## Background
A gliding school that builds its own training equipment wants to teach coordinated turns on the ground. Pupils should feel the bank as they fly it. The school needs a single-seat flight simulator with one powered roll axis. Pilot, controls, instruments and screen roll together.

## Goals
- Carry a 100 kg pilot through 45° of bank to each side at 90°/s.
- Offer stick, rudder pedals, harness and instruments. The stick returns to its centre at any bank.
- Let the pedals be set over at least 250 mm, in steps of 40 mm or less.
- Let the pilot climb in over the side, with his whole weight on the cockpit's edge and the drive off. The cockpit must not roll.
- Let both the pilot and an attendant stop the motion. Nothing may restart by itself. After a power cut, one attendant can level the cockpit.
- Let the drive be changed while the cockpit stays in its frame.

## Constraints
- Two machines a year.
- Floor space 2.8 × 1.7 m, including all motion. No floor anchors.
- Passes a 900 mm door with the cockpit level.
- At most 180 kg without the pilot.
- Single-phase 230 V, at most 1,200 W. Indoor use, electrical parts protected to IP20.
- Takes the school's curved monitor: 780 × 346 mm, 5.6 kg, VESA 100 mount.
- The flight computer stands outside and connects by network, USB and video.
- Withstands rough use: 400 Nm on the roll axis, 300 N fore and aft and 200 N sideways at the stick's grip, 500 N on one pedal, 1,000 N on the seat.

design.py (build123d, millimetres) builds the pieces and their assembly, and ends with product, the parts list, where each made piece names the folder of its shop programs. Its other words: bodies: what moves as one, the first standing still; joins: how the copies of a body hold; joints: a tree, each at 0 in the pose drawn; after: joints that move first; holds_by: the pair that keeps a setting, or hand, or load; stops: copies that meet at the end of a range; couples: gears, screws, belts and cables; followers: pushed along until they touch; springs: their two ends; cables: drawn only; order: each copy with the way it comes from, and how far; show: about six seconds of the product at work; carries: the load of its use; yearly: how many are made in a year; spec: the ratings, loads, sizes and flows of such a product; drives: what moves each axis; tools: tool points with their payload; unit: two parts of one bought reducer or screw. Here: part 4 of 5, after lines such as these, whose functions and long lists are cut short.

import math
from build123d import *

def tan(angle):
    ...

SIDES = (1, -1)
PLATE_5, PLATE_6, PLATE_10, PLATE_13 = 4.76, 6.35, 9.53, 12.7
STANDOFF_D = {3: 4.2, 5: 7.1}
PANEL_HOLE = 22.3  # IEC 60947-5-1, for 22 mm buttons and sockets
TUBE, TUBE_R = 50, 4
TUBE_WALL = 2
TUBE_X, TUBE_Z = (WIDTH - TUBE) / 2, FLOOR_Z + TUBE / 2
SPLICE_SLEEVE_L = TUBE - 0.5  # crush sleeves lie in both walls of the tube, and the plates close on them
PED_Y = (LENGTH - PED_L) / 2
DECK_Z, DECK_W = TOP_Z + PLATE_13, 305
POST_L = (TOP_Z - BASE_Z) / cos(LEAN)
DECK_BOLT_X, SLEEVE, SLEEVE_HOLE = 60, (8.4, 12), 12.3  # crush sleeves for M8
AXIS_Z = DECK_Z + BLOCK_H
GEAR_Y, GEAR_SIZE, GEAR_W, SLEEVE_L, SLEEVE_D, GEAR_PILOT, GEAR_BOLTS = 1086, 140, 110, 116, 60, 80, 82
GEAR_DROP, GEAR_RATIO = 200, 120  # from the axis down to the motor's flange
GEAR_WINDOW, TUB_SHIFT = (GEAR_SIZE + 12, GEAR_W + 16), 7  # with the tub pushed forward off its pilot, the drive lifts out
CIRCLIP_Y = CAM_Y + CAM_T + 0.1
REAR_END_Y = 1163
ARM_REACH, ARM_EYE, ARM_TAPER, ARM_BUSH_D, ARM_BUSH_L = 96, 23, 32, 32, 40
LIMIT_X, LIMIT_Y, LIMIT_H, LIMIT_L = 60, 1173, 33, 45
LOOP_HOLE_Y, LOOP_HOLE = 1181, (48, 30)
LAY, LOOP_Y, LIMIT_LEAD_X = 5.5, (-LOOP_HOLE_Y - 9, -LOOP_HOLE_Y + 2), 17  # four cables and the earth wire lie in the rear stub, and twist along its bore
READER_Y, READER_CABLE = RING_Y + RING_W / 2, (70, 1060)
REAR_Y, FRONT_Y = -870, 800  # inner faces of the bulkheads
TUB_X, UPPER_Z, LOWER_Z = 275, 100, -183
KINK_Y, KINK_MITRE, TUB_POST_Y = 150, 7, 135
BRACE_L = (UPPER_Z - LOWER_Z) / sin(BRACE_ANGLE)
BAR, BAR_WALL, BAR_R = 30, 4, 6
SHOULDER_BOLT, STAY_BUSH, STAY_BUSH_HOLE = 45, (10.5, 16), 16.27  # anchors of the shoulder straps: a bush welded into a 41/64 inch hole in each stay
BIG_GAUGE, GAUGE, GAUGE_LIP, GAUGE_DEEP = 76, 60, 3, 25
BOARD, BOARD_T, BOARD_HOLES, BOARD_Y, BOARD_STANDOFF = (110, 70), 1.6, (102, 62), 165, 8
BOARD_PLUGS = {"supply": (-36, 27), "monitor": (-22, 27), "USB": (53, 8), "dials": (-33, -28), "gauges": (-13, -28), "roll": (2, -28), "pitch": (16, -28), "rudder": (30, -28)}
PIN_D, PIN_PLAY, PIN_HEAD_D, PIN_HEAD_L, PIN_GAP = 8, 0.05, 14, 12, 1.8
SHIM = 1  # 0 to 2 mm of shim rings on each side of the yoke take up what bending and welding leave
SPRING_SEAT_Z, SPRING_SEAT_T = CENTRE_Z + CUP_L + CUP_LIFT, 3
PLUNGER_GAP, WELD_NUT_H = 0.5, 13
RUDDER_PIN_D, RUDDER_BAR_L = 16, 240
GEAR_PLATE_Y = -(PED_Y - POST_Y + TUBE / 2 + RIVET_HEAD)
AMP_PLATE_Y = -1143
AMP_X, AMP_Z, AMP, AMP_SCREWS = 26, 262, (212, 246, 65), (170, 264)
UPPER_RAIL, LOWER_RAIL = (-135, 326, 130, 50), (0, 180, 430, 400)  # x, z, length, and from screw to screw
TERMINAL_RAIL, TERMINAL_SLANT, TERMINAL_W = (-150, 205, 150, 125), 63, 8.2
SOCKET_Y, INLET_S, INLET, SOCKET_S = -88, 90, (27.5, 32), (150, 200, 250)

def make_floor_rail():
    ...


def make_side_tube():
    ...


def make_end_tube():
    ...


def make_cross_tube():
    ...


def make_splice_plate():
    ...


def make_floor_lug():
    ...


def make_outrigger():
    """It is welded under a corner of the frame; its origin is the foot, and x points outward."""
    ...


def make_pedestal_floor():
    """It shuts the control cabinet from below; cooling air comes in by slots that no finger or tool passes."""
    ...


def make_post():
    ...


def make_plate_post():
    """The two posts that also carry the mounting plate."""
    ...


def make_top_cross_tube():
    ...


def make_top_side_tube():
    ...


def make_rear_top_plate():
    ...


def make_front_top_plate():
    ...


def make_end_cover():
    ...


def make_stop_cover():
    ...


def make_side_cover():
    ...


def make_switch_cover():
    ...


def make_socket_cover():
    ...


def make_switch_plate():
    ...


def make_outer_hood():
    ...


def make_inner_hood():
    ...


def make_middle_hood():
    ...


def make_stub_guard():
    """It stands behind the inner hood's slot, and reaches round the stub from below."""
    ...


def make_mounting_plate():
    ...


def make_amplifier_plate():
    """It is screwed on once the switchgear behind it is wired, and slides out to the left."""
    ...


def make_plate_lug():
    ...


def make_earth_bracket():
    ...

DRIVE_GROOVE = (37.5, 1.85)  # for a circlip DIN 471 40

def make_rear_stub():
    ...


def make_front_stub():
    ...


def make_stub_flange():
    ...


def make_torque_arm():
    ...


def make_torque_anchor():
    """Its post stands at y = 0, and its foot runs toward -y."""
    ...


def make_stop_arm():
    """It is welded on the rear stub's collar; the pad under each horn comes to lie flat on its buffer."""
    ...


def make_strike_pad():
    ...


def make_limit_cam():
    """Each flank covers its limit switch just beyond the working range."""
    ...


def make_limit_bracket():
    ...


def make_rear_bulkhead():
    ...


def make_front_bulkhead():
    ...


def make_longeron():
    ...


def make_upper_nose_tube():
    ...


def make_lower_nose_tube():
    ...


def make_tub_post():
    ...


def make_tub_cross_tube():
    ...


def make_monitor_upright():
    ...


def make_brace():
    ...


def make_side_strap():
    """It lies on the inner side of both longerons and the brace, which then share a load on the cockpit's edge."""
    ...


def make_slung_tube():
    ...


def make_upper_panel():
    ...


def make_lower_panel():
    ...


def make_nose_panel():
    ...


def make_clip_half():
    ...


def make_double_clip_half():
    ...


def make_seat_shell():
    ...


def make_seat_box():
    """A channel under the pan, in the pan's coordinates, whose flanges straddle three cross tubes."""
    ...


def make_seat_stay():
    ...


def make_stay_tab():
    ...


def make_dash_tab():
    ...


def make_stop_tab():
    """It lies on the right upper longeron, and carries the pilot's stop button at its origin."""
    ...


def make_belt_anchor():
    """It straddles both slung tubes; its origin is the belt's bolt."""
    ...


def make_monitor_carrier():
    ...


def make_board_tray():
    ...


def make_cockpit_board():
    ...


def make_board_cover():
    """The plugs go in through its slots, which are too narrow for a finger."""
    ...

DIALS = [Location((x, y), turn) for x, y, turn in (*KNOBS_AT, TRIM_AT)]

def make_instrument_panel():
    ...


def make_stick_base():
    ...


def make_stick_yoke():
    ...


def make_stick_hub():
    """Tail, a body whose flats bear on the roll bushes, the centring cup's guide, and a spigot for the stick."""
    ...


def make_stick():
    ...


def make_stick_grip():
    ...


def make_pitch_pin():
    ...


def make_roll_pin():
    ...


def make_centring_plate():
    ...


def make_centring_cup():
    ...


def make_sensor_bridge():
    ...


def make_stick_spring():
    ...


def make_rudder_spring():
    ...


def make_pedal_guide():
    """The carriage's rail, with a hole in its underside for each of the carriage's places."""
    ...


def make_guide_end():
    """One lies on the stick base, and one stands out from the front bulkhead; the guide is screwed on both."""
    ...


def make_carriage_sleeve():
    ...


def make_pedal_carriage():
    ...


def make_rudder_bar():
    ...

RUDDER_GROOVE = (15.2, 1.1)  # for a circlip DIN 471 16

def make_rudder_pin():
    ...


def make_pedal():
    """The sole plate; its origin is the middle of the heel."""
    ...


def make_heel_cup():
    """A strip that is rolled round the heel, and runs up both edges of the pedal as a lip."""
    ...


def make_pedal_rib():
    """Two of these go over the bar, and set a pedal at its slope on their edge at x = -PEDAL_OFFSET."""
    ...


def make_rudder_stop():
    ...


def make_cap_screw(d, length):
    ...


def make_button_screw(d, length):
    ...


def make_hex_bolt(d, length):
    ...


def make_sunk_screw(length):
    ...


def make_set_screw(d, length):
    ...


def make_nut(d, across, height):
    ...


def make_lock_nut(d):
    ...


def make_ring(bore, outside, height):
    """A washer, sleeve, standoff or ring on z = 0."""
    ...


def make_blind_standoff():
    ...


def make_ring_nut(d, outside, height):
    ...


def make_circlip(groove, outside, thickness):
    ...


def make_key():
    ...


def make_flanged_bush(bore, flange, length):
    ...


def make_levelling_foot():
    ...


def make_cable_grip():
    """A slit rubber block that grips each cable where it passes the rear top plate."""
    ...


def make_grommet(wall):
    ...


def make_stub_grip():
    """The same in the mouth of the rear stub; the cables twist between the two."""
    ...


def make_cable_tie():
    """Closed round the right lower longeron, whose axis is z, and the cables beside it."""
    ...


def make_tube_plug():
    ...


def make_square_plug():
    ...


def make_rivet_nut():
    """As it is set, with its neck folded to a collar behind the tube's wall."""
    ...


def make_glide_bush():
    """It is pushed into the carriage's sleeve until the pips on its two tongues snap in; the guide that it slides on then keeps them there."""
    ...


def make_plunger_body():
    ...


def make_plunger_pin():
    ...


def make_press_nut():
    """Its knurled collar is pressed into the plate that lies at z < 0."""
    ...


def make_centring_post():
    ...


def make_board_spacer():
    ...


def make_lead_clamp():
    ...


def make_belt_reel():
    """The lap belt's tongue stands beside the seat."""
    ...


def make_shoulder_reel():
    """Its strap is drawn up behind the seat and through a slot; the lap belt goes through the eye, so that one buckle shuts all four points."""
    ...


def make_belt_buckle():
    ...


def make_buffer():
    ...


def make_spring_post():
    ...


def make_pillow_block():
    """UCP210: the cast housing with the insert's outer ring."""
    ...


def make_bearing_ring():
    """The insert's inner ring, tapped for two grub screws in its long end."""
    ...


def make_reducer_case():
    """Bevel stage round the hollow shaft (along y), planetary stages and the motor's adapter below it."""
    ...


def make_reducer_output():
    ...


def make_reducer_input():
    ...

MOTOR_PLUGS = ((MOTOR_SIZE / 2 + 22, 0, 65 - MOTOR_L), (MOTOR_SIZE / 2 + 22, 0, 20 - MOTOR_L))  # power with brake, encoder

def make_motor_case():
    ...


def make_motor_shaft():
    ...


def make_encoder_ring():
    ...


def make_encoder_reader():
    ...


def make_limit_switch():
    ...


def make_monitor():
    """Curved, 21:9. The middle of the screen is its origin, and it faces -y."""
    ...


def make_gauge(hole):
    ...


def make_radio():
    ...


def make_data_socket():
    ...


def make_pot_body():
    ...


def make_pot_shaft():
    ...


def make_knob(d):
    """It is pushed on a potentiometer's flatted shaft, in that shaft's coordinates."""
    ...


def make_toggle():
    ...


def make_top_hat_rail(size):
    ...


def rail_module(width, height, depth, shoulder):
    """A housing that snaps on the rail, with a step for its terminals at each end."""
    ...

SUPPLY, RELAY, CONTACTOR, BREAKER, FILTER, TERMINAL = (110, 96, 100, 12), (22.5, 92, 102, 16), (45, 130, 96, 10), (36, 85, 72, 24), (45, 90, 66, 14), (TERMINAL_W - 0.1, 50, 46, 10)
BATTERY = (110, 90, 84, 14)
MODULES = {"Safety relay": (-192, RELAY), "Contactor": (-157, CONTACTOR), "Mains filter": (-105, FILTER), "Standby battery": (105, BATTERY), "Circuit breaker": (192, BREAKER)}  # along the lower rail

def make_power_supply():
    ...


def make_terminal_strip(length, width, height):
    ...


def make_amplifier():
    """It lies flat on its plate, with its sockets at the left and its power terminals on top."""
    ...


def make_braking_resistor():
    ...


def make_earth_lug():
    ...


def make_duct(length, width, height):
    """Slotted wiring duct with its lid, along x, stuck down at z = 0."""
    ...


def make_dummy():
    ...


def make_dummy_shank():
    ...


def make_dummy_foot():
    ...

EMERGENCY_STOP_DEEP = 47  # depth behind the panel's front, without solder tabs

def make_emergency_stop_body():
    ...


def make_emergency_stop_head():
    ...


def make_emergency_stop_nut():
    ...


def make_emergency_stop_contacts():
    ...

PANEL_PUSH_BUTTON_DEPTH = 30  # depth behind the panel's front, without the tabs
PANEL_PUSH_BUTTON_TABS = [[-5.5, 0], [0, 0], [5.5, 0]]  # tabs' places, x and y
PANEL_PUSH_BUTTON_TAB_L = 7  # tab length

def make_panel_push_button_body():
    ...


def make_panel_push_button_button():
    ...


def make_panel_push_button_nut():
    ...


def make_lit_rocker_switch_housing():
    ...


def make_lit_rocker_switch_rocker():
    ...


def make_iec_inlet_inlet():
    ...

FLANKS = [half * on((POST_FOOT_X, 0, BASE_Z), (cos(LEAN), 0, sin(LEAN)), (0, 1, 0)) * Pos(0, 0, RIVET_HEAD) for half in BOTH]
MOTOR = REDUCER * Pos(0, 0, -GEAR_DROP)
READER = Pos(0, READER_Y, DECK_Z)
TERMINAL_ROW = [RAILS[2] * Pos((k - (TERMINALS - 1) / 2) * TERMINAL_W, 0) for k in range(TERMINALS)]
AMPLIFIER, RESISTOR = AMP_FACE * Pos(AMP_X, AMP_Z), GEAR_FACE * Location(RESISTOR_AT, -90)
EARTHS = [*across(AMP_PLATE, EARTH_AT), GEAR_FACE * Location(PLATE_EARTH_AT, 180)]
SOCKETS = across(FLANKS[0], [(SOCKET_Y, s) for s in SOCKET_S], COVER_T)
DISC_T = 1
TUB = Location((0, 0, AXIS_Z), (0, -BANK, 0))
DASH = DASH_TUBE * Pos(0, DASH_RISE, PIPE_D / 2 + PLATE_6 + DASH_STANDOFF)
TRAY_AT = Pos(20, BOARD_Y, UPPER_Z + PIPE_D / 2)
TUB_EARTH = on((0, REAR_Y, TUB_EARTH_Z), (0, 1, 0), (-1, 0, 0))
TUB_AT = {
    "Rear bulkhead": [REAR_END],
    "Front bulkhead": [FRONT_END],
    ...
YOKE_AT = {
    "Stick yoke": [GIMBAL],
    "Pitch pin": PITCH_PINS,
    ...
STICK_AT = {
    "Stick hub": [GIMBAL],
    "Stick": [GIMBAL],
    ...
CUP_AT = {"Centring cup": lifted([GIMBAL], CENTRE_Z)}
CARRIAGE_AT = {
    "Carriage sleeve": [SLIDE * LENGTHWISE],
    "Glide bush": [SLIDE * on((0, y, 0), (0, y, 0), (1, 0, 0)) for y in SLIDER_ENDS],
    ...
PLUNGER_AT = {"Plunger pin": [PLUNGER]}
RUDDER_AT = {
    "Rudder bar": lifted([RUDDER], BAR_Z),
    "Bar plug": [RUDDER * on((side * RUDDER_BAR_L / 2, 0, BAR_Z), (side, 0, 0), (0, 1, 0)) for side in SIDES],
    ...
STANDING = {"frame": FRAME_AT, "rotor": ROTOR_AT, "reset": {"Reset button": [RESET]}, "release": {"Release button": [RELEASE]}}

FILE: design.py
BODIES = {**STANDING, "tub": TUB_AT, "stick yoke": YOKE_AT, "stick": STICK_AT, "centring cup": CUP_AT, "carriage": CARRIAGE_AT, "plunger": PLUNGER_AT, "rudder": RUDDER_AT}
AT = {name: [place if body in STANDING else TUB * place for place in places] for body, table in BODIES.items() for name, places in table.items()}


def copies(name, piece):
    return [place * piece for place in AT[name]]


if __name__ == "__main__":
    assembly = Compound(children=[
        *copies("Floor rail", make_floor_rail()),  # Floor rail
        *copies("Side tube", make_side_tube()),  # Side tube
        *copies("End tube", make_end_tube()),  # End tube
        *copies("Cross tube", make_cross_tube()),  # Cross tube
        *copies("Outrigger", make_outrigger()),  # Outrigger
        *copies("Floor lug", make_floor_lug()),  # Floor lug
        *copies("Pedestal floor", make_pedestal_floor()),  # Pedestal floor
        *copies("Floor screw", make_button_screw(4, 8)),  # Floor screw
        *copies("Levelling foot", make_levelling_foot()),  # Levelling foot
        *copies("Foot nut", make_nut(10, 16, 8.4)),  # Foot nut
        *copies("Splice plate", make_splice_plate()),  # Splice plate
        *copies("Splice bolt", make_hex_bolt(8, 70)),  # Splice bolt
        *copies("Splice nut", make_lock_nut(8)),  # Splice nut
        *copies("Crush sleeve", make_ring(*SLEEVE, SPLICE_SLEEVE_L)),  # Crush sleeve
        *copies("Grommet", make_grommet(TUBE_WALL)),  # Grommet
        *copies("Post", make_post()),  # Post
        *copies("Plate post", make_plate_post()),  # Plate post
        *copies("Top cross tube", make_top_cross_tube()),  # Top cross tube
        *copies("Top side tube", make_top_side_tube()),  # Top side tube
        *copies("Rear top plate", make_rear_top_plate()),  # Rear top plate
        *copies("Front top plate", make_front_top_plate()),  # Front top plate
        *copies("Deck sleeve", make_ring(*SLEEVE, TUBE - TUBE_WALL)),  # Deck sleeve
        *copies("Deck grommet", make_grommet(PLATE_13)),  # Deck grommet
        *copies("Cable grip", make_cable_grip()),  # Cable grip
        *copies("Top plate screw", make_cap_screw(8, 75)),  # Top plate screw
        *copies("Top plate nut", make_lock_nut(8)),  # Top plate nut
        *copies("Stop cover", make_stop_cover()),  # Stop cover
        *copies("End cover", make_end_cover()),  # End cover
        *copies("Switch cover", make_switch_cover()),  # Switch cover
        *copies("Left cover", make_side_cover()),  # Left cover
        *copies("Right cover", make_side_cover()),  # Right cover
        *copies("Forward cover", make_end_cover()),  # Forward cover
        *copies("Socket cover", make_socket_cover()),  # Socket cover

        *copies("Rivet nut", make_rivet_nut()),  # Rivet nut
        *copies("Cover screw", make_button_screw(4, 12)),  # Cover screw
        *copies("Inner hood", make_inner_hood()),  # Inner hood
        *copies("Middle hood", make_middle_hood()),  # Middle hood
        *copies("Outer hood", make_outer_hood()),  # Outer hood
        *copies("Hood screw", make_cap_screw(5, 30)),  # Hood screw
        *copies("Stub guard", make_stub_guard()),  # Stub guard
        *copies("Guard screw", make_button_screw(4, 12)),  # Guard screw
        *copies("Pillow block", make_pillow_block()),  # Pillow block
        *copies("Bearing ring", make_bearing_ring()),  # Bearing ring
        *copies("Ring grub screw", make_set_screw(10, 8)),  # Ring grub screw
        *copies("Block washer", make_ring(17, 30, 3)),  # Block washer
        *copies("Block bolt", make_hex_bolt(16, 50)),  # Block bolt
        *copies("Block nut", make_press_nut()),  # Block nut
        *copies("Reducer case", make_reducer_case()),  # Reducer case
        *copies("Reducer output", make_reducer_output()),  # Reducer output
        *copies("Reducer input", make_reducer_input()),  # Reducer input
        *copies("Motor case", make_motor_case()),  # Motor case
        *copies("Motor shaft", make_motor_shaft()),  # Motor shaft
        *copies("Motor screw", make_cap_screw(6, 20)),  # Motor screw
        *copies("Torque arm", make_torque_arm()),  # Torque arm
        *copies("Arm screw", make_hex_bolt(8, 25)),  # Arm screw
        *copies("Arm bush", make_ring(16.1, ARM_BUSH_D + 0.1, ARM_BUSH_L)),  # Arm bush
        *copies("Arm pin", make_cap_screw(16, 65)),  # Arm pin
        *copies("Torque anchor", make_torque_anchor()),  # Torque anchor
        *copies("Anchor screw", make_cap_screw(8, 45)),  # Anchor screw
        *copies("Buffer", make_buffer()),  # Buffer
        *copies("Limit bracket", make_limit_bracket()),  # Limit bracket
        *copies("Limit screw", make_button_screw(4, 12)),  # Limit screw
        *copies("Limit switch", make_limit_switch()),  # Limit switch
        *copies("Limit nut", make_nut(12, 17, 4)),  # Limit nut
        *copies("Encoder reader", make_encoder_reader()),  # Encoder reader
        *copies("Encoder ring", make_encoder_ring()),  # Encoder ring
        *copies("Encoder set screw", make_set_screw(5, 12)),  # Encoder set screw
        *copies("Reader screw", make_button_screw(4, 12)),  # Reader screw
        *copies("Mounting plate", make_mounting_plate()),  # Mounting plate
        *copies("Mounting screw", make_button_screw(4, 16)),  # Mounting screw
        *copies("Upper rail", make_top_hat_rail(UPPER_RAIL)),  # Upper rail
        *copies("Lower rail", make_top_hat_rail(LOWER_RAIL)),  # Lower rail
        *copies("Terminal rail", make_top_hat_rail(TERMINAL_RAIL)),  # Terminal rail
        *copies("Rail screw", make_button_screw(4, 6)),  # Rail screw
        *copies("Power supply", make_power_supply()),  # Power supply
        *copies("Supply terminals", make_terminal_strip(SUPPLY[0], 12, SUPPLY[3])),  # Supply terminals
        *copies("Safety relay", rail_module(*RELAY)),  # Safety relay
        *copies("Contactor", rail_module(*CONTACTOR)),  # Contactor
        *copies("Circuit breaker", rail_module(*BREAKER)),  # Circuit breaker
        *copies("Mains filter", rail_module(*FILTER)),  # Mains filter
        *copies("Standby battery", rail_module(*BATTERY)),  # Standby battery
        *copies("Braking resistor", make_braking_resistor()),  # Braking resistor
        *copies("Resistor screw", make_button_screw(4, 6)),  # Resistor screw
        *copies("Top duct", make_duct(280, 40, 40)),  # Top duct
        *copies("Side duct", make_duct(112, 25, 40)),  # Side duct
        *copies("Bottom duct", make_duct(480, 25, 40)),  # Bottom duct
        *copies("Long floor duct", make_duct(326, 40, 58)),  # Long floor duct
        *copies("Short floor duct", make_duct(80, 40, 58)),  # Short floor duct
        *copies("Plate lug", make_plate_lug()),  # Plate lug
        *copies("Earth bracket", make_earth_bracket()),  # Earth bracket
        *copies("Amplifier plate", make_amplifier_plate()),  # Amplifier plate
        *copies("Amplifier plate screw", make_button_screw(5, 10)),  # Amplifier plate screw
        *copies("Amplifier", make_amplifier()),  # Amplifier
        *copies("Amplifier terminals", make_terminal_strip(110, 8, 18)),  # Amplifier terminals
        *copies("Amplifier screw", make_button_screw(4, 6)),  # Amplifier screw
        *copies("Grey terminal", rail_module(*TERMINAL)),  # Grey terminal
        *copies("Blue terminal", rail_module(*TERMINAL)),  # Blue terminal
        *copies("Earth lug", make_earth_lug()),  # Earth lug
        *copies("Earth washer", make_ring(4.3, 8, 0.5)),  # Earth washer
        *copies("Earth screw", make_button_screw(4, 6)),  # Earth screw
        *copies("Switch plate", make_switch_plate()),  # Switch plate
        *copies("Mains switch", make_lit_rocker_switch_housing()),  # Mains switch
        *copies("Mains rocker", make_lit_rocker_switch_rocker()),  # Mains rocker
        *copies("Switch screw", make_button_screw(4, 12)),  # Switch screw
        *copies("Switch nut", make_lock_nut(4)),  # Switch nut
        *copies("Mains inlet", make_iec_inlet_inlet()),  # Mains inlet
        *copies("Video socket", make_data_socket()),  # Video socket
        *copies("USB socket", make_data_socket()),  # USB socket
        *copies("Network socket", make_data_socket()),  # Network socket
        *copies("Socket nut", make_ring_nut(22, 29, 6)),  # Socket nut
        *copies("Rear stop disc", make_ring(PANEL_HOLE, 60, DISC_T)),  # Rear stop disc
        *copies("Rear stop body", make_emergency_stop_body()),  # Rear stop body
        *copies("Rear stop head", make_emergency_stop_head()),  # Rear stop head
        *copies("Rear stop nut", make_emergency_stop_nut()),  # Rear stop nut
        *copies("Rear stop contacts", make_emergency_stop_contacts()),  # Rear stop contacts
        *copies("Reset button body", make_panel_push_button_body()),  # Reset button body
        *copies("Reset button", make_panel_push_button_button()),  # Reset button
        *copies("Reset button nut", make_panel_push_button_nut()),  # Reset button nut
        *copies("Release button body", make_panel_push_button_body()),  # Release button body
        *copies("Release button", make_panel_push_button_button()),  # Release button
        *copies("Release button nut", make_panel_push_button_nut()),  # Release button nut
        *copies("Rear bulkhead", make_rear_bulkhead()),  # Rear bulkhead
        *copies("Front bulkhead", make_front_bulkhead()),  # Front bulkhead
        *copies("Longeron", make_longeron()),  # Longeron
        *copies("Upper nose tube", make_upper_nose_tube()),  # Upper nose tube
        *copies("Lower nose tube", make_lower_nose_tube()),  # Lower nose tube
        *copies("Tub post", make_tub_post()),  # Tub post
        *copies("Brace", make_brace()),  # Brace
        *copies("Tub cross tube", make_tub_cross_tube()),  # Tub cross tube
        *copies("Side strap", make_side_strap()),  # Side strap
        *copies("Slung tube", make_slung_tube()),  # Slung tube
        *copies("Monitor upright", make_monitor_upright()),  # Monitor upright
        *copies("Pedal guide", make_pedal_guide()),  # Pedal guide
        *copies("Guide plug", make_square_plug()),  # Guide plug
        *copies("Guide screw", make_cap_screw(6, 10)),  # Guide screw
        *copies("Guide stop screw", make_cap_screw(6, 40)),  # Guide stop screw
        *copies("Guide stop nut", make_lock_nut(6)),  # Guide stop nut
        *copies("Monitor carrier", make_monitor_carrier()),  # Monitor carrier
        *copies("Seat box", make_seat_box()),  # Seat box
        *copies("Seat stay", make_seat_stay()),  # Seat stay
        *copies("Stay tab", make_stay_tab()),  # Stay tab
        *copies("Dash tab", make_dash_tab()),  # Dash tab
        *copies("Stop tab", make_stop_tab()),  # Stop tab
        *copies("Board tray", make_board_tray()),  # Board tray
        *copies("Lead clamp", make_lead_clamp()),  # Lead clamp
        *copies("Stick base", make_stick_base()),  # Stick base
        *copies("Belt anchor", make_belt_anchor()),  # Belt anchor
        *copies("Guide end", make_guide_end()),  # Guide end
        *copies("Carriage sleeve", make_carriage_sleeve()),  # Carriage sleeve
        *copies("Glide bush", make_glide_bush()),  # Glide bush
        *copies("Pedal carriage", make_pedal_carriage()),  # Pedal carriage
        *copies("Rudder stop", make_rudder_stop()),  # Rudder stop
        *copies("Tube plug", make_tube_plug()),  # Tube plug
        *copies("Carriage plug", make_square_plug()),  # Carriage plug
        *copies("Bar plug", make_square_plug()),  # Bar plug
        *copies("Weld nut", make_nut(16, 24, WELD_NUT_H)),  # Weld nut
        *copies("Plunger lock nut", make_nut(16, 24, 8)),  # Plunger lock nut
        *copies("Plunger body", make_plunger_body()),  # Plunger body
        *copies("Plunger pin", make_plunger_pin()),  # Plunger pin
        *copies("Belt reel", make_belt_reel()),  # Belt reel
        *copies("Belt buckle", make_belt_buckle()),  # Belt buckle
        *copies("Belt bolt", make_hex_bolt(10, 16)),  # Belt bolt
        *copies("Stay bush", make_ring(*STAY_BUSH, BAR)),  # Stay bush
        *copies("Shoulder reel", make_shoulder_reel()),  # Shoulder reel
        *copies("Shoulder bolt", make_hex_bolt(10, 40)),  # Shoulder bolt
        *copies("Stub grip", make_stub_grip()),  # Stub grip
        *copies("Cable tie", make_cable_tie()),  # Cable tie
        *copies("Tub earth lug", make_earth_lug()),  # Tub earth lug
        *copies("Tub earth washer", make_ring(4.3, 8, 0.5)),  # Tub earth washer
        *copies("Tub earth screw", make_button_screw(4, 6)),  # Tub earth screw
        *copies("Rear stub", make_rear_stub()),  # Rear stub
        *copies("Front stub", make_front_stub()),  # Front stub
        *copies("Stub flange", make_stub_flange()),  # Stub flange
        *copies("Stop arm", make_stop_arm()),  # Stop arm
        *copies("Strike pad", make_strike_pad()),  # Strike pad
        *copies("Flange screw", make_cap_screw(8, 18)),  # Flange screw
        *copies("Key", make_key()),  # Key
        *copies("Limit cam", make_limit_cam()),  # Limit cam
        *copies("Drive circlip", make_circlip(DRIVE_GROOVE[0], 47, 1.75)),  # Drive circlip
        *copies("Upper panel", make_upper_panel()),  # Upper panel
        *copies("Lower panel", make_lower_panel()),  # Lower panel
        *copies("Nose panel", make_nose_panel()),  # Nose panel
        *copies("Clip half", make_clip_half()),  # Clip half
        *copies("Double clip half", make_double_clip_half()),  # Double clip half
        *copies("Clip screw", make_button_screw(4, 16)),  # Clip screw
        *copies("Clip nut", make_lock_nut(4)),  # Clip nut
        *copies("Seat shell", make_seat_shell()),  # Seat shell
        *copies("Pan screw", make_sunk_screw(30)),  # Pan screw
        *copies("Back screw", make_sunk_screw(30)),  # Back screw
        *copies("Seat nut", make_lock_nut(6)),  # Seat nut
        *copies("Monitor", make_monitor()),  # Monitor
        *copies("Monitor screw", make_button_screw(4, 12)),  # Monitor screw
        *copies("Instrument panel", make_instrument_panel()),  # Instrument panel
        *copies("Dash standoff", make_blind_standoff()),  # Dash standoff
        *copies("Dash screw", make_button_screw(5, 12)),  # Dash screw
        *copies("Large gauge", make_gauge(BIG_GAUGE)),  # Large gauge
        *copies("Large gauge nut", make_ring_nut(BIG_GAUGE, BIG_GAUGE + 10, 8)),  # Large gauge nut
        *copies("Gauge", make_gauge(GAUGE)),  # Gauge
        *copies("Gauge nut", make_ring_nut(GAUGE, GAUGE + 10, 8)),  # Gauge nut
        *copies("Radio", make_radio()),  # Radio
        *copies("Dial pot", make_pot_body()),  # Dial pot
        *copies("Dial pot shaft", make_pot_shaft()),  # Dial pot shaft
        *copies("Dial pot nut", make_nut(7, 10, 2.5)),  # Dial pot nut
        *copies("Knob", make_knob(18)),  # Knob
        *copies("Trim knob", make_knob(36)),  # Trim knob
        *copies("Toggle switch", make_toggle()),  # Toggle switch
        *copies("Toggle nut", make_nut(6, 8, 2)),  # Toggle nut
        *copies("Cockpit stop disc", make_ring(PANEL_HOLE, 60, DISC_T)),  # Cockpit stop disc
        *copies("Cockpit stop body", make_emergency_stop_body()),  # Cockpit stop body
        *copies("Cockpit stop head", make_emergency_stop_head()),  # Cockpit stop head
        *copies("Cockpit stop nut", make_emergency_stop_nut()),  # Cockpit stop nut
        *copies("Cockpit stop contacts", make_emergency_stop_contacts()),  # Cockpit stop contacts
        *copies("Board standoff", make_ring(3, STANDOFF_D[3], BOARD_STANDOFF)),  # Board standoff
        *copies("Cockpit board", make_cockpit_board()),  # Cockpit board
        *copies("Board spacer", make_board_spacer()),  # Board spacer
        *copies("Board cover", make_board_cover()),  # Board cover
        *copies("Board screw", make_button_screw(3, 6)),  # Board screw
        *copies("Pitch bush", make_flanged_bush(PIN_D, 15, 5.5)),  # Pitch bush
        *copies("Roll bush", make_flanged_bush(PIN_D, 15, 5.5)),  # Roll bush
        *copies("Rudder bush", make_flanged_bush(RUDDER_PIN_D, 24, 12)),  # Rudder bush
        *copies("Fixed spring post", make_spring_post()),  # Fixed spring post
        *copies("Bar spring post", make_spring_post()),  # Bar spring post
        *copies("Stick spring", make_stick_spring()),  # Stick spring
        *copies("Rudder spring", make_rudder_spring()),  # Rudder spring
        *copies("Pitch bridge", make_sensor_bridge()),  # Pitch bridge
        *copies("Pitch bridge screw", make_button_screw(3, 6)),  # Pitch bridge screw
        *copies("Pitch pot", make_pot_body()),  # Pitch pot
        *copies("Pitch pot shaft", make_pot_shaft()),  # Pitch pot shaft
        *copies("Pitch pot nut", make_nut(7, 10, 2.5)),  # Pitch pot nut
        *copies("Pitch pot screw", make_set_screw(3, 6)),  # Pitch pot screw
        *copies("Roll bridge", make_sensor_bridge()),  # Roll bridge
        *copies("Roll bridge screw", make_button_screw(3, 10)),  # Roll bridge screw
        *copies("Roll pot", make_pot_body()),  # Roll pot
        *copies("Roll pot shaft", make_pot_shaft()),  # Roll pot shaft
        *copies("Roll pot nut", make_nut(7, 10, 2.5)),  # Roll pot nut
        *copies("Roll pot screw", make_set_screw(3, 6)),  # Roll pot screw
        *copies("Rudder bridge", make_sensor_bridge()),  # Rudder bridge
        *copies("Rudder bridge screw", make_button_screw(3, 6)),  # Rudder bridge screw
        *copies("Rudder pot", make_pot_body()),  # Rudder pot
        *copies("Rudder pot shaft", make_pot_shaft()),  # Rudder pot shaft
        *copies("Rudder pot nut", make_nut(7, 10, 2.5)),  # Rudder pot nut
        *copies("Rudder pot screw", make_set_screw(3, 6)),  # Rudder pot screw
        *copies("Stick yoke", make_stick_yoke()),  # Stick yoke
        *copies("Pitch pin", make_pitch_pin()),  # Pitch pin
        *copies("Yoke shim", make_ring(PIN_D, 14, SHIM)),  # Yoke shim
        *copies("Roll pin", make_roll_pin()),  # Roll pin
        *copies("Yoke set screw", make_set_screw(4, 6)),  # Yoke set screw
        *copies("Stick set screw", make_set_screw(4, 6)),  # Stick set screw
        *copies("Stick hub", make_stick_hub()),  # Stick hub
        *copies("Stick", make_stick()),  # Stick
        *copies("Stick screw", make_button_screw(5, 16)),  # Stick screw
        *copies("Stick grip", make_stick_grip()),  # Stick grip
        *copies("Centring post", make_centring_post()),  # Centring post
        *copies("Centring plate", make_centring_plate()),  # Centring plate
        *copies("Centring screw", make_button_screw(5, 10)),  # Centring screw
        *copies("Centring cup", make_centring_cup()),  # Centring cup
        *copies("Spring seat", make_ring(19, 34, SPRING_SEAT_T)),  # Spring seat
        *copies("Rudder bar", make_rudder_bar()),  # Rudder bar
        *copies("Rudder pin", make_rudder_pin()),  # Rudder pin
        *copies("Rudder set screw", make_set_screw(4, 8)),  # Rudder set screw
        *copies("Pedal", make_pedal()),  # Pedal
        *copies("Heel cup", make_heel_cup()),  # Heel cup
        *copies("Pedal rib", make_pedal_rib()),  # Pedal rib
        *copies("Rudder circlip", make_circlip(RUDDER_GROOVE[0], 20.5, 1)),  # Rudder circlip
        *copies("Dummy", make_dummy()),  # Dummy
        *copies("Dummy shank", make_dummy_shank()),  # Dummy shank
        *copies("Dummy foot", make_dummy_foot()),  # Dummy foot
    ])


# ---------------------------------------------------------------- the product

def names(name, *numbers):
    return [f"{name}-{k}" for k in numbers or range(1, len(AT[name]) + 1)]


def made(folder, material, finish):
    return {"folder": folder, "material": material, "finish": finish}


def bought(what, material, finish, grams, *threads, **more):
    return {"bought": what, "material": material, "finish": finish, "grams": grams, **({"threads": list(threads)} if threads else {}), **more}


def tapped(d, pitch, start, end):
    return {"male": False, "d": d, "pitch": pitch, "from": start, "to": end}


def female(d, pitch, start, end):
    return tapped(d, pitch, (0, 0, start), (0, 0, end))


def male(d, pitch, start, end):
    return {**female(d, pitch, start, end), "male": True}


def point(place, x=0, y=0, z=0):
    return [round(v, 3) for v in (place * Pos(x, y, z)).position]


def way(place, x=0, y=0, z=0):
    return [round(v, 6) for v in ((place * Pos(x, y, z)).position - place.position).normalized()]


def joined(name, other, how, count=1, at=(0, 0, 0), to=(0, 0, 0)):
    """Each copy of name with the nearest copies of other, measured between a point on each."""
    def apart(place, k):
        return math.dist(point(place, *at), point(AT[other][k], *to))
    return [[copy, f"{other}-{k + 1}", how] for copy, place in zip(names(name), AT[name]) for k in sorted(range(len(AT[other])), key=lambda k: apart(place, k))[:count]]


def nearest_post(place):
    posts = [(copy, post) for name in ("Post", "Plate post") for copy, post in zip(names(name), AT[name])]
    return min(posts, key=lambda pair: math.dist(point(place), point(pair[1], POST_L / 2)))[0]


def steer(parts, *moves):
    """A way in of several straight moves, each a direction and a length, from the place outward."""
    return [{"put": parts, "path": [[round(v * length, 3) for v in direction] for direction, length in moves]}]


def put(name, *numbers, along=(0, 0, 1), travel=40, then=None):
    """Steps that bring copies in along an axis of their own; those that come the same way go together."""
    ways = {}
    for copy in names(name, *numbers):
        ways.setdefault(tuple(way(AT[name][int(copy.rpartition("-")[2]) - 1], *along)), []).append(copy)
    return [step for direction, parts in ways.items() for step in (steer(parts, (direction, travel), then) if then else bring(parts, direction, travel))]


def each(name, *numbers, **how):
    """The same, one copy at a time."""
    return [step for k in numbers or range(1, len(AT[name]) + 1) for step in put(name, k, **how)]


def bring(parts, direction, travel):
    return [{"put": parts, "from": list(direction), "travel": travel}]


def group(name, steps, direction, travel):
    return [{"group": name, "steps": steps}, *bring([f"@{name}"], direction, travel)]


def upto(first, last):
    return range(first, last + 1)


UP, DOWN, AHEAD, ASTERN = (0, 0, 1), (0, 0, -1), (0, 1, 0), (0, -1, 0)
TUB_UP, TUB_RIGHT, LEFT = way(TUB, z=1), way(TUB, x=1), (-1, 0, 0)
S235, S355, SHEET, AL_PLATE, AL_SHEET = "mild steel S235", "structural steel S355", "steel DC01", "aluminium 6061-T6", "aluminium 5052-H32"
FRAME_GREY, TUB_GREY, HOOD_GREY, WHITE = "#a8a8a8 paint", "#9c9c9c paint", "#68686a plastic", "#f8ffff paint"
COPPER, DASH_GREY, TINTED, FROSTED = "#f0c8a8 paint", "#555555 paint", "#8a5a1c clear plastic", "#b08c5c translucent plastic"
UCP210 = "ball bearing insert UC210 in a cast housing P210, for a 50 mm shaft"
ROCKER_SWITCH = "lit rocker switch 32 x 25, cut-out 30.2 x 22.2, 2-pole, 16 A, 230 V"
POWER_SUPPLY = "rail power supply 230 V to 24 V 240 W, with its clip"
SERVO_AMPLIFIER = "servo amplifier with motion controller, 230 V 1 kW, 5 A, 15 A peak, safe torque off, dynamic brake, brake output 24 V 1 A"
DUMMY = "hollow display dummy, seated, with plug-in shanks and feet"
GEARBOX = f"right-angle bevel-planetary reducer size 140, {GEAR_RATIO}:1, 300 N m, 600 N m peak, hollow shaft 40"
SERVO = "servo motor 230 V 750 W, 2.4 N m, 3000 rpm, flange 80, with 24 V spring brake 2.5 N m and absolute encoder"
ENCODER = "magnetic encoder ring and reader 81, bore 50, absolute 18 bit, 5 V"
STOP_BUTTON = "emergency stop button 22 mm, 40 mm head, twist release, 2 NC"
PUSH_BUTTON = "panel push button 22 mm, momentary, flush, 5 A"
INDEX_PLUNGER = "index plunger M16 x 1.5, pin 10, travel 8, with its spring and a rest position"
POT = "rotary potentiometer 16 mm, 10k linear, D shaft 20, M7"
AXIS_POT = "joystick potentiometer 16 mm, 10k linear over 60 degrees, D shaft 20, M7"

# MIG welds in the pedestals, TIG welds in the tub, on the stubs and on the rudder
# Screws of the drive and the tub that have no lock nut or lock washer go in with medium threadlocker.
PEDESTAL_WELDS = [
    *joined("Side tube", "End tube", "weld"), *joined("Side tube", "Cross tube", "weld"), *joined("Outrigger", "Side tube", "weld"), *joined("Floor lug", "Side tube", "weld"),
    *[[f"{name}-{k + 1}", f"{'End' if k % 4 < 2 else 'Cross'} tube-{k // 4 + 1}", "weld"] for name, count in (("Outrigger", 8), ("Floor lug", 4)) for k in range(count)],
    *joined("Post", "Side tube", "weld"), *joined("Plate post", "Side tube", "weld"),
    *[join for post in ("Post", "Plate post") for tube in ("Top cross tube", "Top side tube") for join in joined(post, tube, "weld", at=(POST_L, 0, 0))],
    ["Earth bracket-1", "Side tube-1", "weld"], ["Plate lug-1", "Side tube-2", "weld"]]
TUB_WELDS = [
    *joined("Longeron", "Rear bulkhead", "weld"),
    *[join for nose in ("Upper nose tube", "Lower nose tube") for join in joined(nose, "Longeron", "weld") + joined(nose, "Front bulkhead", "weld")],
    *joined("Tub post", "Longeron", "weld", 2, at=(140, 0, 0)), *joined("Brace", "Longeron", "weld", 2, at=(BRACE_L / 2, 0, 0)),
    *joined("Tub cross tube", "Longeron", "weld", 2, at=(TUB_X, 0, 0)), *joined("Slung tube", "Longeron", "weld", 2),
    *joined("Side strap", "Longeron", "weld", 2), *joined("Side strap", "Brace", "weld"),
    *joined("Monitor upright", "Upper nose tube", "weld"), *joined("Monitor upright", "Monitor carrier", "weld"),
    *joined("Slung tube", "Seat box", "weld"), ["Seat box-1", "Tub cross tube-2", "weld"],
    *joined("Seat stay", "Rear bulkhead", "weld"), *joined("Stay tab", "Seat stay", "weld"), *joined("Stay bush", "Seat stay", "weld"),
    *[[copy, "Tub cross tube-1", "weld"] for copy in names("Dash tab") + names("Board tray")],
    *[["Stick base-1", copy, "weld"] for copy in names("Tub cross tube", 2, 3)],
    *joined("Belt anchor", "Slung tube", "weld", 2), ["Stop tab-1", "Longeron-1", "weld"],
    ["Guide end-1", "Stick base-1", "weld"], ["Guide end-2", "Front bulkhead-1", "weld"],
    ["Pedal carriage-1", "Carriage sleeve-1", "weld"], ["Weld nut-1", "Carriage sleeve-1", "weld"], ["Rudder stop-1", "Pedal carriage-1", "weld"],
    ["Stop arm-1", "Rear stub-1", "weld"], *joined("Strike pad", "Stop arm", "weld"),
    ["Stub flange-1", "Rear stub-1", "weld"], ["Stub flange-2", "Front stub-1", "weld"],
    *joined("Pedal rib", "Rudder bar", "weld"), *joined("Pedal rib", "Pedal", "weld"), *joined("Heel cup", "Pedal", "weld")]
OTHER_JOINS = [
    *[[nut, post, "stake"] for nut, post in zip(names("Rivet nut"), map(nearest_post, AT["Rivet nut"]))],
    ["Arm bush-1", "Torque arm-1", "press"], ["Stub grip-1", "Rear stub-1", "press"],
    *[[nut, plate, "press"] for nut, plate in zip(names("Block nut"), names("Rear top plate", 1, 1) + names("Front top plate", 1, 1))],
    *[[copy, "Longeron-3", "tie"] for copy in names("Cable tie")], ["Lead clamp-1", "Board tray-1", "glue"],
    ["Power supply-1", "Upper rail-1", "snap"], *[[f"{name}-1", "Lower rail-1", "snap"] for name in MODULES],
    *joined("Grey terminal", "Terminal rail", "snap"), *joined("Blue terminal", "Terminal rail", "snap"),
    *[[f"{name} duct-1", "Mounting plate-1", "glue"] for name in ("Top", "Side", "Bottom")],
    *[[f"{name} floor duct-1", "End tube-1", "glue"] for name in ("Long", "Short")],
    ["Mains switch-1", "Switch plate-1", "snap"], ["Mains inlet-1", "Socket cover-1", "snap"], ["Radio-1", "Instrument panel-1", "snap"],
    *joined("Dash standoff", "Instrument panel", "press"), *joined("Board standoff", "Board tray", "press"),
    *joined("Knob", "Dial pot shaft", "press"), *joined("Trim knob", "Dial pot shaft", "press"),
    *joined("Pitch bush", "Stick base", "press"), *joined("Roll bush", "Stick yoke", "press"), *joined("Rudder bush", "Rudder bar", "press"), *joined("Glide bush", "Carriage sleeve", "snap"),
    *[[copy, tube, "press"] for copy, tube in zip(names("Tube plug"), names("Slung tube", 1, 1, 2, 2) + names("Monitor upright"))],
    *joined("Carriage plug", "Pedal carriage", "press"), *joined("Bar plug", "Rudder bar", "press"), *joined("Guide plug", "Pedal guide", "press"),
    ["Stick grip-1", "Stick-1", "glue"], ["Dummy-1", "Seat shell-1", "rests"]]


def pedestal_steps(k):
    """Welding, then feet and top plate, for the rear (0) or front (1) pedestal."""
    two, four, end = upto(2 * k + 1, 2 * k + 2), upto(4 * k + 1, 4 * k + 4), ("Rear", "Front")[k]
    return [*put("End tube", k + 1), *bring(names("Side tube", *two), UP, 60), *put("Cross tube", k + 1, travel=60), *([] if k else put("Floor lug", travel=60)), *put("Outrigger", *four, along=DOWN),
            *([] if k else bring(["Plate lug-1", "Earth bracket-1"], UP, 40)), *bring(names("Post", 3, 4, 5, 6) if k else names("Post", 1, 2) + names("Plate post"), UP, 40),
            *put("Top cross tube", *two, travel=60), *put("Top side tube", *two, travel=60),
            *put("Rivet nut", *[n + 1 for n, nut in enumerate(AT["Rivet nut"]) if (nut.position.Y > 0) == k], travel=12),
            *([] if k else put("Pedestal floor", along=DOWN) + put("Floor screw", travel=15)),
            *put("Levelling foot", *four, along=DOWN, travel=70), *put("Foot nut", *four), *put("Grommet", k + 1, travel=15), *put("Deck sleeve", *four, along=DOWN, travel=50),
            *group(f"{end} deck".lower(), [*put(f"{end} top plate"), *put("Block nut", *two, travel=10)], UP, 40),
            *put(("Cable grip", "Deck grommet")[k], travel=20), *put("Top plate screw", *four, travel=80), *put("Top plate nut", *four, travel=15)]


def sensor_steps(name, screw_travel=8):
    pot = AT[f"{name} pot"][0]
    steps = [*put(f"{name} bridge"), *bring([f"{name} pot-1", f"{name} pot shaft-1"], way(pot, z=-1), 25), *put(f"{name} pot nut", travel=18.5)]
    return [*group(f"{name} sensor".lower(), steps, way(pot, z=-1), 15), *put(f"{name} bridge screw", travel=12), *put(f"{name} pot screw", travel=screw_travel)]


def stop_steps(name):
    face = AT[f"{name} disc"][0]
    return [*put(f"{name} disc"), *bring([f"{name} body-1", f"{name} head-1"], way(face, z=1), 20), *put(f"{name} nut", along=DOWN, travel=12), *put(f"{name} contacts", along=DOWN, travel=12)]


def button_steps(name):
    return [*bring([f"{name} body-1", f"{name}-1"], way(AT[f"{name} body"][0], z=1), 40), *put(f"{name} nut", along=DOWN, travel=36)]


def earth_steps(name, *numbers):
    return [step for part in ("lug", "washer", "screw") for step in put(f"{name} {part}", *numbers, travel=10)]


def sideways(name, *numbers, travel=30):
    """Copies of the tub's right (odd) and left (even) side, each from outside."""
    return [step for k in numbers or upto(1, len(AT[name])) for step in bring(names(name, k), [v if k % 2 else -v for v in TUB_RIGHT], travel)]


MOUNTING_STEPS = [*put("Mounting plate"), *put("Upper rail"), *put("Lower rail"), *put("Rail screw", 1, 2, 3, 4), *put("Power supply"), *put("Supply terminals"), *[step for name in MODULES for step in put(name)],
                  *put("Braking resistor"), *put("Resistor screw"), *put("Top duct"), *put("Side duct"), *put("Bottom duct"), *earth_steps("Earth", 4)]
TUB_FRAME_STEPS = [
    *put("Rear bulkhead"), *bring(names("Seat stay"), AHEAD, 30), *put("Stay tab"), *put("Stay bush"), *bring(names("Longeron", 3, 4), AHEAD, 30), *bring(names("Tub cross tube", 2, 3), AHEAD, 420),
    *put("Slung tube", along=DOWN), *bring(["Seat box-1", *names("Belt anchor")], TUB_UP, 30), *put("Stick base"), *bring(names("Brace") + names("Tub post"), TUB_UP, 30),
    *group("top frame", [*put("Tub cross tube", 1), *sideways("Longeron", 1, 2)], TUB_UP, 30), *put("Side strap", then=(TUB_UP, 340)), *put("Dash tab"), *put("Stop tab"), *put("Board tray"), *bring(names("Upper nose tube") + names("Lower nose tube"), AHEAD, 30), *put("Front bulkhead"),
    *put("Guide end", 1), *put("Guide end", 2, along=AHEAD), *bring(names("Monitor upright"), TUB_UP, 30), *put("Monitor carrier", along=DOWN)]
DRIVE_STEPS = [*bring(["Reducer case-1", "Reducer output-1", "Reducer input-1"], UP, 40), *bring(["Motor case-1", "Motor shaft-1"], DOWN, 50), *put("Motor screw", travel=25),
               *group("torque arm", [*put("Torque arm"), *put("Arm bush", travel=30)], AHEAD, 20), *put("Arm screw", travel=30)]
DRIVE_UNIT_STEPS = [
    *put("Rear stub"), *put("Stub flange", 1, along=DOWN), *put("Stop arm", travel=250), *put("Strike pad", along=DOWN, travel=20),
    *bring(["Pillow block-1", "Bearing ring-1"], ASTERN, 240), *put("Ring grub screw", 1, 2, travel=12),
    *put("Key", travel=15), *group("drive", DRIVE_STEPS, ASTERN, 180), *put("Limit cam"), *put("Drive circlip", travel=20)]
CARRIAGE_STEPS = [*put("Carriage sleeve"), *put("Weld nut"), *put("Pedal carriage"), *put("Rudder stop"), *put("Carriage plug", travel=14), *put("Glide bush", travel=30),
                  *put("Fixed spring post", travel=10), *put("Rudder pin", travel=40), *put("Rudder set screw", travel=12)]
GUIDE_STEPS = [*put("Pedal guide"), *group("carriage", CARRIAGE_STEPS, AHEAD, 240), *put("Guide plug", travel=14), *put("Guide stop screw", travel=45), *put("Guide stop nut", travel=15),
               *group("index plunger", [*bring(["Plunger body-1", "Plunger pin-1"], TUB_UP, 40), *put("Plunger lock nut", along=DOWN)], way(TUB, z=-1), 30)]
TUB_STEPS = [
    *TUB_FRAME_STEPS, *put("Tube plug", travel=8), *earth_steps("Tub earth"), *put("Lead clamp", travel=15),
    *group("front stub", [*put("Front stub"), *put("Stub flange", 2, along=DOWN)], AHEAD, 20), *each("Flange screw", *upto(7, 12), travel=22),
    {"group": "pedal guide", "steps": GUIDE_STEPS}, *steer(["@pedal guide"], (TUB_UP, 2), (TUB_RIGHT, 58), (TUB_UP, -220)), *put("Guide screw", travel=30),
    *bring(["Pillow block-2", "Bearing ring-2"], AHEAD, 110), *put("Ring grub screw", 3, 4, travel=12), *put("Encoder ring", travel=25), *put("Encoder set screw", travel=20)]
TRIM_STEPS = [
    *bring(["Belt buckle-1", "Belt reel-1", *names("Shoulder reel")], TUB_UP, 300), *put("Belt bolt", travel=18), *put("Shoulder bolt", travel=42),
    *steer(["Seat shell-1"], (way(TUB, 0, 1, 2), 30), (TUB_UP, 90), (TUB_RIGHT, -15), (TUB_UP, 310)), *put("Pan screw", travel=34), *put("Back screw", travel=34), *put("Seat nut", 1, 2, 3, 4, travel=14),
    *put("Seat nut", 5, 6, travel=12, then=(TUB_RIGHT, -200)), *put("Seat nut", 7, 8, travel=12, then=(TUB_RIGHT, 200)),
    {"put": names("Cable tie"), "in_place": "tied"}, *sideways("Upper panel"), *sideways("Lower panel"), *sideways("Nose panel"),
    *put("Clip half", travel=25, then=(TUB_UP, 340)), *put("Double clip half", travel=25, then=(TUB_UP, 340)), *put("Clip screw", travel=18), *put("Clip nut", travel=18, then=(TUB_UP, 340)),
    *stop_steps("Cockpit stop")]
GIMBAL_STEPS = [*put("Stick yoke"), *each("Roll bush", travel=7), *put("Stick hub", travel=80), *put("Roll pin", travel=55), *put("Stick set screw", travel=30), *sensor_steps("Roll")]
STICK_STEPS = [
    *each("Pitch bush", travel=8), *group("gimbal", GIMBAL_STEPS, TUB_UP, 80), *bring(names("Yoke shim"), TUB_UP, 30), *put("Pitch pin", travel=25), *put("Yoke set screw", travel=10), *sensor_steps("Pitch"),
    *put("Centring post", travel=70), *put("Centring plate", travel=120), *put("Centring screw", travel=12), *put("Centring cup", travel=120), *put("Stick spring", travel=120), *put("Spring seat", travel=70),
    *put("Stick", travel=60), *put("Stick screw", travel=20), *put("Stick grip", travel=120)]
BAR_STEPS = [*put("Rudder bar"), *put("Pedal rib", 1, 2, travel=60), *put("Pedal rib", 3, 4, along=DOWN, travel=60), *put("Pedal"), *put("Heel cup"),
             *put("Bar plug", travel=14), *put("Rudder bush", travel=15), *put("Bar spring post", travel=8)]
RUDDER_STEPS = [*group("rudder bar", BAR_STEPS, TUB_UP, 300), *put("Rudder circlip", travel=15), *bring(names("Rudder spring"), way(TUB, z=-1), 25), *sensor_steps("Rudder", 110)]
DASH_STEPS = [*put("Instrument panel"), *put("Dash standoff", along=DOWN, travel=22), *put("Large gauge"), *put("Large gauge nut", travel=25), *put("Gauge"), *put("Gauge nut", travel=25), *put("Radio"),
              *[step for k in upto(1, len(DIALS)) for step in bring([f"Dial pot-{k}", f"Dial pot shaft-{k}"], way(TUB * DASH, z=-1), 25)], *put("Dial pot nut", travel=20), *put("Knob", travel=20),
              *put("Trim knob", travel=20), *put("Toggle switch", along=DOWN, travel=25), *put("Toggle nut", travel=20)]
ORDER = [
    *pedestal_steps(0), *put("Floor rail", travel=60), *group("front pedestal", pedestal_steps(1), AHEAD, 40),
    *put("Crush sleeve", along=DOWN, travel=55), *put("Splice plate", travel=20), *put("Splice bolt", travel=75), *put("Splice nut", travel=15),
    *put("Stub guard"), *put("Guard screw", travel=14), *put("Buffer", travel=15), *put("Torque anchor"), *put("Anchor screw", travel=50), *put("Encoder reader"), *put("Reader screw", travel=15),
    {"group": "mounting plate", "steps": MOUNTING_STEPS}, *steer(["@mounting plate"], (ASTERN, 3), (LEFT, 650)), *put("Mounting screw", travel=18),
    *group("drive unit", DRIVE_UNIT_STEPS, UP, 420), *put("Block washer", 1, 2), *put("Block bolt", 1, 2, travel=55), *put("Arm pin", travel=68),
    *bring(["Amplifier plate-1"], LEFT, 650), *put("Amplifier plate screw", travel=12), *earth_steps("Earth", 1, 2, 3),
    *put("Terminal rail", travel=15), *put("Rail screw", 5, 6, travel=10), *each("Grey terminal", travel=10), *each("Blue terminal", travel=10),
    *put("Amplifier", travel=120), *put("Amplifier terminals", travel=100), *put("Amplifier screw", travel=10),
    *bring(["Long floor duct-1", "Short floor duct-1"], ASTERN, 50),
    {"group": "tub", "steps": TUB_STEPS}, *steer(["@tub"], (AHEAD, TUB_SHIFT), (UP, 420)),
    *each("Flange screw", *upto(1, 6), travel=22), *put("Block washer", 3, 4), *put("Block bolt", 3, 4, travel=55), *put("Stub grip", along=DOWN, travel=15), *TRIM_STEPS,
    *put("Limit bracket"), *put("Limit screw", travel=14), *bring(names("Limit nut", 1, 2), UP, 40), *put("Limit switch", travel=25), *put("Limit nut", 3, 4, travel=32),
    *put("Inner hood", travel=172, then=(LEFT, -400)), *put("Middle hood", along=ASTERN, travel=12, then=(UP, 230)), *put("Outer hood", travel=230),
    *put("Hood screw", travel=60),
    *STICK_STEPS, *RUDDER_STEPS,
    *put("Board standoff", along=DOWN, travel=12), *put("Cockpit board", travel=20), *put("Board spacer", travel=10), *put("Board cover", travel=20), *put("Board screw", travel=10),
    *group("instruments", DASH_STEPS, way(TUB * DASH, z=1), 60), *put("Dash screw", travel=60, then=(TUB_UP, 300)),
    *bring(["Monitor-1"], ASTERN, 30), *put("Monitor screw", travel=14),
    *group("stop cover", [*put("Stop cover"), *stop_steps("Rear stop")], ASTERN, 60),
    *group("socket cover", [*put("Socket cover"), *put("Mains inlet"), *put("Video socket"), *put("USB socket"), *put("Network socket"), *put("Socket nut", travel=28),
                            *button_steps("Reset button"), *button_steps("Release button")], way(FLANKS[0], z=1), 45),
    *group("switch cover", [*put("Switch cover"), *put("Switch plate"), *put("Switch screw"), *put("Switch nut"),
                            *bring(["Mains switch-1", "Mains rocker-1"], way(FLANKS[1], z=1), 30)], way(FLANKS[1], z=1), 40),
    *put("Left cover"), *put("Right cover"), *put("End cover", travel=12), *put("Forward cover", travel=12), *put("Cover screw", travel=13),
    *steer(names("Dummy foot"), (TUB_UP, 130), (AHEAD, 80), (TUB_UP, 200)), *steer(names("Dummy shank"), (way(TUB, 0, -20, 1), 330), (TUB_UP, 400)), *bring(["Dummy-1"], TUB_UP, 600)]


def spring(name, k, first, second, length):
    place = AT[name][k - 1]
    return {"copy": f"{name}-{k}", "from": [first, point(place)], "to": [second, point(place, z=length)]}


# ---------------------------------------------------------------- cables

def cable(d, colour, *corners):
    """Through (body, point) corners, each rounded to a little over three diameters."""
    radius, spots = 3.3 * d, [Vector(*spot) for _, spot in corners]
    ways = [(b - a).normalized() for a, b in zip(spots, spots[1:])]
    through = [(corners[0][0], spots[0], ways[0])]
    for (body, _), spot, before, after in zip(corners[1:], spots[1:], ways, ways[1:]):
        back = radius * tan(before.get_angle(after) / 2)
        through += [(body, spot - before * back, before), (body, spot + after * back, after)] if back > 0.5 else [(body, spot, after)]
    through.append((corners[-1][0], spots[-1], ways[-1]))
    return {"d": d, "finish": f"{colour} rubber", "through": [[body, [round(v, 2) for v in spot], [round(v, 4) for v in heading]] for body, spot, heading in through]}


def fixed(*spots):
    return [("frame", spot) for spot in spots]


def aboard(*spots, body="tub"):
    return [(body, point(TUB, *spot)) for spot in spots]


def plug(name, rise):
    """Up from a plug of the cockpit board, in the tub's coordinates."""
    foot = point(TRAY_AT, *BOARD_PLUGS[name], BOARD_STANDOFF + BOARD_T)
    return foot, (*foot[:2], foot[2] + rise)


def module_end(name, x, end, y):
    """Where a wire enters the top (1) or bottom (-1) of a module."""
    size, rail = (SUPPLY, UPPER_RAIL) if name == "Power supply" else (MODULES[name][1], LOWER_RAIL)
    return x, y, rail[1] + end * size[1] / 2


def button_tab(button, k):
    """A tab of a push button, and a point behind it."""
    return [point(button, PANEL_PUSH_BUTTON_TABS[-1][0] * k, 0, -PANEL_PUSH_BUTTON_DEPTH - PANEL_PUSH_BUTTON_TAB_L - reach) for reach in (0, 22)]

def terminal(k, side, reach, z=25):
    """Where a wire enters a terminal."""
    return point(TERMINAL_ROW[k], 0, side * TERMINAL[1] / 2, z), point(TERMINAL_ROW[k], 0, side * (TERMINAL[1] / 2 + reach), z)


WIRE, MAINS, DC = 2.6, tuple(enumerate(("brown", "blue"))), tuple(enumerate(("red", "dark blue")))
DUCT_Y, DUCT_Z, SLOT = GEAR_PLATE_Y - PLATE_5 - 20, 98, 12.5  # wires pass the ducts' slots
AMP_Y, AMP_LEFT, AMP_RIGHT, AMP_TOP = AMP_PLATE_Y - PLATE_5 - 32, AMP_X - AMP[0] / 2, AMP_X + AMP[0] / 2, AMP_Z + AMP[1] / 2 + 8
INLET_AT, ROCKER_PLACE, STOP_BACK = AT["Mains inlet"][0], AT["Mains switch"][0], DISC_T - EMERGENCY_STOP_DEEP
SUPPLY_Y, RUN_X = GEAR_PLATE_Y - PLATE_5 - SUPPLY[2] + SUPPLY[3] / 2, TUB_X - 23


def through_stub(x, z, k, to=None):
    """Up through the top plate, through the rear stub, and forward along the right lower longeron."""
    y, low = LOOP_Y[z < 0], LOWER_Z + 18 + 8 * k
    return [*fixed((x, y, AXIS_Z + z), (x, 1 - REAR_END_Y, AXIS_Z + z)),
            *aboard((x, REAR_Y - 13, z), (x, REAR_Y + 32 + 9 * k, z), (120, REAR_Y + 32 + 9 * k, -80), (RUN_X, REAR_Y + 32 + 9 * k, low), (RUN_X, to or TUB_POST_Y + 37 - 9 * k, low))]


def along_dash(d, stations):
    """Short loops from one unit behind the instrument panel to the next."""
    return [cable(d, "black", *[("tub", point(TUB * DASH, x, y, z)) for x, y, z in (a, (*a[:2], -42), (*b[:2], -42), b)]) for a, b in stations]


MAINS_CABLES = [
    *[cable(WIRE, colour, *fixed(point(INLET_AT, 14 * k - 7, 3, -32), point(INLET_AT, 14 * k - 7, 3, -60), (235, 10 * k - 1230, 108), (-238, 10 * k - 1230, 108), (-232, -1176, 122 + 12 * k),
                                 point(ROCKER_PLACE, 0, 11 * k - 5.5, -52 - 8 * k), point(ROCKER_PLACE, 0, 11 * k - 5.5, -26))) for k, colour in MAINS],
    *[cable(WIRE, colour, *fixed(point(ROCKER_PLACE, 10, 11 * k - 5.5, -26), point(ROCKER_PLACE, 10, 11 * k - 5.5, -44), (-152, -1100, 426 + 8 * k), (-152, DUCT_Y, 426 + 8 * k), (152 + 6 * k, DUCT_Y, 426 + 8 * k),
                                 (SLOT * (15 + k), DUCT_Y, 320), module_end("Circuit breaker", SLOT * (15 + k), 1, DUCT_Y))) for k, colour in MAINS],
    *[cable(WIRE, colour, *fixed(module_end("Circuit breaker", SLOT * (15 + k), -1, DUCT_Y), (SLOT * (15 + k), DUCT_Y, DUCT_Z + 3 - 5 * k), (SLOT * (-8 - k), DUCT_Y, DUCT_Z + 3 - 5 * k),
                                 module_end("Mains filter", SLOT * (-8 - k), -1, DUCT_Y))) for k, colour in MAINS],
    *[cable(WIRE, colour, *fixed(module_end("Mains filter", 10 * k - 115, 1, DUCT_Y), (10 * k - 115, DUCT_Y, 240), (10 * k - 105, SUPPLY_Y, 240),
                                 module_end("Power supply", 10 * k - 105, -1, SUPPLY_Y))) for k, colour in MAINS],
    *[cable(WIRE, colour, *fixed(module_end("Mains filter", 10 * k - 120, 1, -1014), (10 * k - 120, -1014, 260 + 6 * k), (-145 - 10 * k, -1014, 260 + 6 * k),
                                 module_end("Contactor", -145 - 10 * k, 1, -1014))) for k, colour in MAINS],
    *[cable(WIRE, colour, *fixed(module_end("Contactor", SLOT * (k - 12), -1, DUCT_Y - 9), (SLOT * (k - 12), DUCT_Y - 9, DUCT_Z + 5 * k - 3), (SLOT * (-5 - k), DUCT_Y - 9, DUCT_Z + 5 * k - 3),
                                 (SLOT * (-5 - k), DUCT_Y - 9, 400), (SLOT * (-5 - k), -1138 - 5 * k, 416), (96 - 8 * k, AMP_Y, 416), (96 - 8 * k, AMP_Y, AMP_TOP))) for k, colour in MAINS],
    cable(WIRE, "yellow green", *fixed(point(INLET_AT, 0, 7, -32), point(INLET_AT, 0, 7, -66), *[point(EARTHS[0], 0, y, z) for y, z in ((42, 23), (42, 2.5), (17, 2.5))])),
    cable(WIRE, "yellow green", *fixed(point(EARTHS[1], 0, 17, 2.5), point(EARTHS[1], 0, 45, 2.5), (AMP_RIGHT + 14, AMP_Y, 225), (AMP_RIGHT, AMP_Y, 225))),
    cable(WIRE, "yellow green", *fixed((AMP_LEFT, AMP_Y + 15, 312), (-92, AMP_Y + 15, 312), (-92, -1130, 312), (-92, -1095, 266), (-92, -1003, 266), module_end("Mains filter", -92, 1, -1003))),
    cable(WIRE, "yellow green", *fixed((AMP_LEFT, AMP_Y + 15, 305), (-92, AMP_Y + 15, 305), (-92, -1132, 305), (-85, -1132, 250), (-85, SUPPLY_Y, 250), module_end("Power supply", -85, -1, SUPPLY_Y))),
    cable(WIRE, "yellow green", *fixed(*[point(EARTHS[k], 0, y, 2.5) for k, y in ((2, 17), (2, 103), (3, 40), (3, 17))])),
    cable(WIRE, "yellow green", *fixed((-20, -1203, AMP_Z + AMP[1] / 2), (-20, -1203, 405), (0, -1203, 425), (0, sum(LOOP_Y) / 2, 452), (0, sum(LOOP_Y) / 2, AXIS_Z), (0, 1 - REAR_END_Y, AXIS_Z)),
          *aboard((0, REAR_Y - 13, 0), (0, REAR_Y + 14, 0), (0, REAR_Y + 14, -16), point(TUB_EARTH, 0, 27, 2.5), point(TUB_EARTH, 0, 17, 2.5)))]

MOTOR_POWER, MOTOR_SIGNAL = (point(MOTOR, *spot) for spot in MOTOR_PLUGS)
DRIVE_CABLES = [
    cable(9, "orange", *fixed((35, AMP_Y, AMP_TOP), (35, AMP_Y, 428), (100, -GEAR_Y, 428), (100, -GEAR_Y, MOTOR_POWER[2]), MOTOR_POWER)),
    cable(6, "green", *fixed(MOTOR_SIGNAL, (88, -GEAR_Y, MOTOR_SIGNAL[2]), (88, -GEAR_Y, 170), (-100, -GEAR_Y, 170), (-112, -1120, 368), (-112, AMP_Y, 368), (AMP_LEFT - 8, AMP_Y, 368))),
    *[cable(WIRE, "white", *fixed(point(RESISTOR, 10 * k - 5, 45, 20), point(RESISTOR, 10 * k - 5, 45, 60), (120 + 10 * k, -1030, 444), (62 + 8 * k, AMP_Y, 444), (62 + 8 * k, AMP_Y, AMP_TOP))) for k in (0, 1)],
    *[cable(4, "black", *fixed((side * LIMIT_X, -CIRCLIP_Y - 2 - LIMIT_L, DECK_Z + LIMIT_H), (side * LIMIT_X, -1224, DECK_Z + LIMIT_H), (side * LIMIT_LEAD_X, -1224, DECK_Z + LIMIT_H),
                               (side * LIMIT_LEAD_X, -LOOP_HOLE_Y, DECK_Z + LIMIT_H), (side * LIMIT_LEAD_X, -LOOP_HOLE_Y, 430), (side * 6 + 4, AMP_Y, 410), (side * 6 + 4, AMP_Y, AMP_TOP))) for side in SIDES],
    cable(5, "grey", *fixed(point(READER, 0, 7, 9), (0, READER_CABLE[1], DECK_Z + 9), (30, READER_CABLE[1], DECK_Z + 20), (*READER_CABLE, DECK_Z + 20), (*READER_CABLE, 440), (120, 1200, 440), (230, 1200, 120), (230, PED_Y + 45, TUBE_Z), (230, PED_Y, TUBE_Z),
                            (TUBE_X, PED_Y, TUBE_Z), (TUBE_X, -PED_Y, TUBE_Z), (170, -PED_Y, TUBE_Z), (170, -1120, 250), (170, AMP_Y, 250), (AMP_RIGHT, AMP_Y, 250))),
    cable(5, "grey", *fixed(point(SOCKETS[2], z=-28), point(SOCKETS[2], z=-70), (AMP_RIGHT, -PED_Y + SOCKET_Y, 283)))]
